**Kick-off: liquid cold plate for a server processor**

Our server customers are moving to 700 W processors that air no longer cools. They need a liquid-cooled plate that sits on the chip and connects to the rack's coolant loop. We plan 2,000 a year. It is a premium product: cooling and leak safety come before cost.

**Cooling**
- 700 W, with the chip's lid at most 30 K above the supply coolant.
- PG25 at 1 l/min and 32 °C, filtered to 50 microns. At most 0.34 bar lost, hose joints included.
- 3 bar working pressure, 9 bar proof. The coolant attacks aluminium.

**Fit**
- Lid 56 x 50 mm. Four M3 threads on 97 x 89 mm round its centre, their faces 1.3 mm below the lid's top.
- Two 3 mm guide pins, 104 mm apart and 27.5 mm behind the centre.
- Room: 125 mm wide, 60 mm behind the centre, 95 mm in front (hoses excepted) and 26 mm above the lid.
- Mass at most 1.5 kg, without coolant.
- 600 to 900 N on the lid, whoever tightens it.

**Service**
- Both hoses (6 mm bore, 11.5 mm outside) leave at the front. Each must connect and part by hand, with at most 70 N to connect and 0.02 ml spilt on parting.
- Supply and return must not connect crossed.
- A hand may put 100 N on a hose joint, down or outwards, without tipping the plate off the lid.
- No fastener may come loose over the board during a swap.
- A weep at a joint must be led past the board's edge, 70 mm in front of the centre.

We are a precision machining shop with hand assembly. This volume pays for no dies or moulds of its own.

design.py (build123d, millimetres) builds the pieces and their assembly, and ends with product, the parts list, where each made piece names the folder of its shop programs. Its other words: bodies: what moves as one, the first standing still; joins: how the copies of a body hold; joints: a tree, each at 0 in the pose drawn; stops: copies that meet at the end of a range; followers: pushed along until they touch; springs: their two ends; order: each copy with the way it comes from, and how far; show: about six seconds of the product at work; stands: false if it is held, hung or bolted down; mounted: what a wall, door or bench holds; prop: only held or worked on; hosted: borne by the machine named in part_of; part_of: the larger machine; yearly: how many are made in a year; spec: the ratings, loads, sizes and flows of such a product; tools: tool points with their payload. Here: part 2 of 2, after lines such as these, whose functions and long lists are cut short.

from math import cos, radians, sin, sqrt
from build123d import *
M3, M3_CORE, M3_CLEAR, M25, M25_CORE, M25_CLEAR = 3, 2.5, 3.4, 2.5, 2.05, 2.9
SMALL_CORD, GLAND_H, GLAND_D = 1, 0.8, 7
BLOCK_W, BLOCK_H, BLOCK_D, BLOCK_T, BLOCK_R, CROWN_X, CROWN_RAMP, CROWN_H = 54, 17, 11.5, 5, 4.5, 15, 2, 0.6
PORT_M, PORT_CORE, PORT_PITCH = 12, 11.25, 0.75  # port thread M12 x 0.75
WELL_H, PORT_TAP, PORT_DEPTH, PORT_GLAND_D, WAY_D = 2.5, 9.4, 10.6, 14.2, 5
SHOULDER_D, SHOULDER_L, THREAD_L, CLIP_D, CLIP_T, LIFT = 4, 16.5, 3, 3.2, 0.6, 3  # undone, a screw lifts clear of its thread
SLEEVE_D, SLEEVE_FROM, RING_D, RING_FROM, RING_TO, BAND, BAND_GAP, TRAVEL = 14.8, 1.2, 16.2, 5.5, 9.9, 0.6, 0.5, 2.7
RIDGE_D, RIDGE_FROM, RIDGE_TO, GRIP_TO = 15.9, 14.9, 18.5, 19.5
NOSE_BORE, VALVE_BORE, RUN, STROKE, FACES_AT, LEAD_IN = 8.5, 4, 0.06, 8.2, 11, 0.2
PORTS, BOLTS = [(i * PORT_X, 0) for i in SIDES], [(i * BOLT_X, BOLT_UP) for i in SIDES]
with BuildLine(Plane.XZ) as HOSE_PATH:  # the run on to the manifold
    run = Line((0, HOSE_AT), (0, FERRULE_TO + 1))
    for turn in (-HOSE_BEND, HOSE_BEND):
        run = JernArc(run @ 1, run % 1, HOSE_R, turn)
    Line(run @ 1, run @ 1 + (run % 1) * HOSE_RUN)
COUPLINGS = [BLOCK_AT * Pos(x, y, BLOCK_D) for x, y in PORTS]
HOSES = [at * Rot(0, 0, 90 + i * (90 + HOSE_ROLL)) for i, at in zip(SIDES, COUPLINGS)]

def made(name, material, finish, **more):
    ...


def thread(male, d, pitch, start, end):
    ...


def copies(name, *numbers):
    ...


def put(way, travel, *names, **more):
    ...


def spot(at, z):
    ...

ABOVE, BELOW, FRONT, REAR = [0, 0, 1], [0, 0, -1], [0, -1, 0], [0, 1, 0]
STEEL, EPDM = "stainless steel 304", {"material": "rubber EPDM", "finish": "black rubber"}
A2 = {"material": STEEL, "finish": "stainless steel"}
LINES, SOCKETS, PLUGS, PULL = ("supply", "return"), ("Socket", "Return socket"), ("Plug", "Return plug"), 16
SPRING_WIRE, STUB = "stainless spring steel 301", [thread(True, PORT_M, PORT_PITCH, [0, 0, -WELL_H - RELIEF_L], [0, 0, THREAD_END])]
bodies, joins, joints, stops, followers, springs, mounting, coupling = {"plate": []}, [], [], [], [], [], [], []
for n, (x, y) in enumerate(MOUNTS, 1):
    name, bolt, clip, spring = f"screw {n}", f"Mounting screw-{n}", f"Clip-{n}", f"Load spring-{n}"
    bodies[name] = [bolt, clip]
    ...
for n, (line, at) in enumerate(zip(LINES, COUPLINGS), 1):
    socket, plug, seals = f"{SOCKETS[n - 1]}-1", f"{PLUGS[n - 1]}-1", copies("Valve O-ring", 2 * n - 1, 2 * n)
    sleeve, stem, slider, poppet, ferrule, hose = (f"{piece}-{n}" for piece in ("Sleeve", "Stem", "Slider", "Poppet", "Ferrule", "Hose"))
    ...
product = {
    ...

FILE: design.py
    "pieces": {
        **made("Base", "copper", "copper"), **made("Cover", "copper", "copper"),
        **made("Flow plate", STEEL, "stainless steel"), **made("Frame", STEEL, "stainless steel"), **made("Corner post", STEEL, "stainless steel"),
        **made("Left bracket", "aluminium 6061-T6", "black anodised"), **made("Right bracket", "aluminium 6061-T6", "black anodised"),
        **made("Port block", STEEL, "stainless steel",
               threads=[thread(False, PORT_M, PORT_PITCH, [x, y, BLOCK_D - WELL_H - GLAND_H], [x, y, BLOCK_D - PORT_TAP]) for x, y in PORTS]),
        **made(SOCKETS[0], STEEL, "stainless steel", threads=STUB), **made(SOCKETS[1], STEEL, "stainless steel", threads=STUB),
        **made(PLUGS[0], STEEL, "stainless steel", set=True), **made(PLUGS[1], STEEL, "stainless steel", set=True),
        **made("Stem", STEEL, "stainless steel"), **made("Slider", STEEL, "stainless steel"), **made("Drip channel", STEEL, "stainless steel"),
        **made("Sleeve", STEEL, "stainless steel"), **made("Poppet", STEEL, "stainless steel"), **made("Ferrule", STEEL, "stainless steel", set=True),
        **made("Load spring", "spring steel", "blackened steel"), **made("Stop ring", SPRING_WIRE, "stainless steel", flexible=True),
        **made("Sleeve spring", SPRING_WIRE, "stainless steel"), **made("Slider spring", SPRING_WIRE, "stainless steel"),
        **made("Valve spring", SPRING_WIRE, "stainless steel"),
        "Cover screw": {"bought": "ISO7045 M3x16", **A2}, "Block screw": {"bought": "ISO4762 M2.5x16", **A2},
        "Frame screw": {"bought": "ISO7380 M3x16", **A2}, "Tie screw": {"bought": "ISO7380 M3x6", **A2}, "Channel screw": {"bought": "ISO7380 M3x5", **A2},
        "Mounting screw": {"bought": "captive flanged shoulder screw 4 x 16.5, M3", "hosted": True, **A2,
                           "threads": [thread(True, M3, 0.5, [0, 0, -SHOULDER_L], [0, 0, -SHOULDER_L - THREAD_L])]},
        "Clip": {"bought": "DIN6799 3.2"}, "Ball": {"bought": "BALL 2", "material": "stainless steel 420", "finish": "stainless steel"},
        "Cover O-ring": {"bought": "O-ring 74 x 1.5 EPDM", **EPDM}, "Slot O-ring": {"bought": "O-ring 35 x 1.5 EPDM", **EPDM},
        "Block O-ring": {"bought": "ORING 5x1", **EPDM}, "Port O-ring": {"bought": "ORING 12x1", **EPDM},
        "Socket O-ring": {"bought": "ORING 8.5x1", **EPDM}, "Valve O-ring": {"bought": "ORING 4x1", **EPDM},
        "Hose": {"bought": "braided EPDM hose 6 x 11.5, 20 bar", "material": "rubber EPDM", "finish": "black braid"},  # its braid is polyester
        "Thermal pad": {"bought": "phase-change thermal pad 56 x 50 x 0.2, 8 W/mK", "material": "silicone", "finish": "grey plastic", "grams": 1.5},
        "Processor": {"bought": "server CPU 700 W", "prop": True, "finish": "nickel", "grams": 80}},
    "bodies": bodies,
    # The pad sticks by its own tack, and the load springs press it onto the processor
    "joins": joins + [["Thermal pad-1", "Base-1", "glue"], ["Thermal pad-1", "Processor-1", "rests"]],
    "joints": joints, "stops": stops, "followers": followers, "springs": springs,
    "order": [
        # The cover lies on its back, so that rings and flow plate stay in their seats until the base is on
        {"put": ["Cover-1"]}, put(BELOW, 10, "Cover O-ring-1", "Slot O-ring-1"), put(BELOW, 10, "Flow plate-1"),
        put(BELOW, 15, "Base-1"), put(ABOVE, 22, *copies("Cover screw", *range(1, 11))),
        put(FRONT, 5, *copies("Block O-ring", 1, 2)), put(FRONT, 20, "Port block-1"), put(FRONT, 20, *copies("Block screw", 1, 2)),
        put(ABOVE, 20, *copies("Corner post", 1, 2)), put(ABOVE, 20, "Left bracket-1", "Right bracket-1"), put(ABOVE, 15, *copies("Frame", 1, 2)),
        put(ABOVE, 20, *copies("Frame screw", 1, 2, 3, 4), *copies("Tie screw", 1, 2)),
        *mounting, *coupling, put(BELOW, 10, *copies("Drip channel", 1, 2)), put(BELOW, 10, *copies("Channel screw", 1, 2)),
        put(BELOW, 5, "Thermal pad-1"), put(BELOW, 10, "Processor-1")],
    "show": [{"move": {f"{line} {part}": to for line in LINES}, "seconds": seconds}
             for part, to, seconds in (("sleeve", TRAVEL, 1), ("plug", PULL, 2), ("plug", 0, 2), ("sleeve", 0, 1))],
    "stands": False, "part_of": "server", "mounted": ["Processor-1", *copies("Mounting screw", 1, 2, 3, 4)],

    "spec": {
        "watts": 700, "loop": {"of": "PG25", "lpm": 1, "bar": 3, "inlet": 32, "drop_bar": 0.34},
        "loads": [{"in": "Cover-1", "bar": 3},
                  *[{"on": f"{plug}-1", "newtons": 100, "way": way, "at": spot(at, RIDGE_TO)} for plug, at, way in zip(PLUGS, COUPLINGS, (BELOW, FRONT))]],
        # The return coupling shuts like the supply's, and a swap releases both
        "flows": [{"of": "PG25", "bar": 3, "lpm": 1, "open": {"supply plug": 0}, "shut": {"supply sleeve": TRAVEL, "supply plug": STROKE},
                   **{mouth: list((at * Pos(HOSE_PATH.wire() @ 0.98)).position) for mouth, at in zip(("in", "out"), HOSES)}}],
        "swap": {"pull": ABOVE, "grip": "Cover-1", "release": "supply sleeve", "tools": True, "undo": copies("Mounting screw", 1, 2, 3, 4)}}}
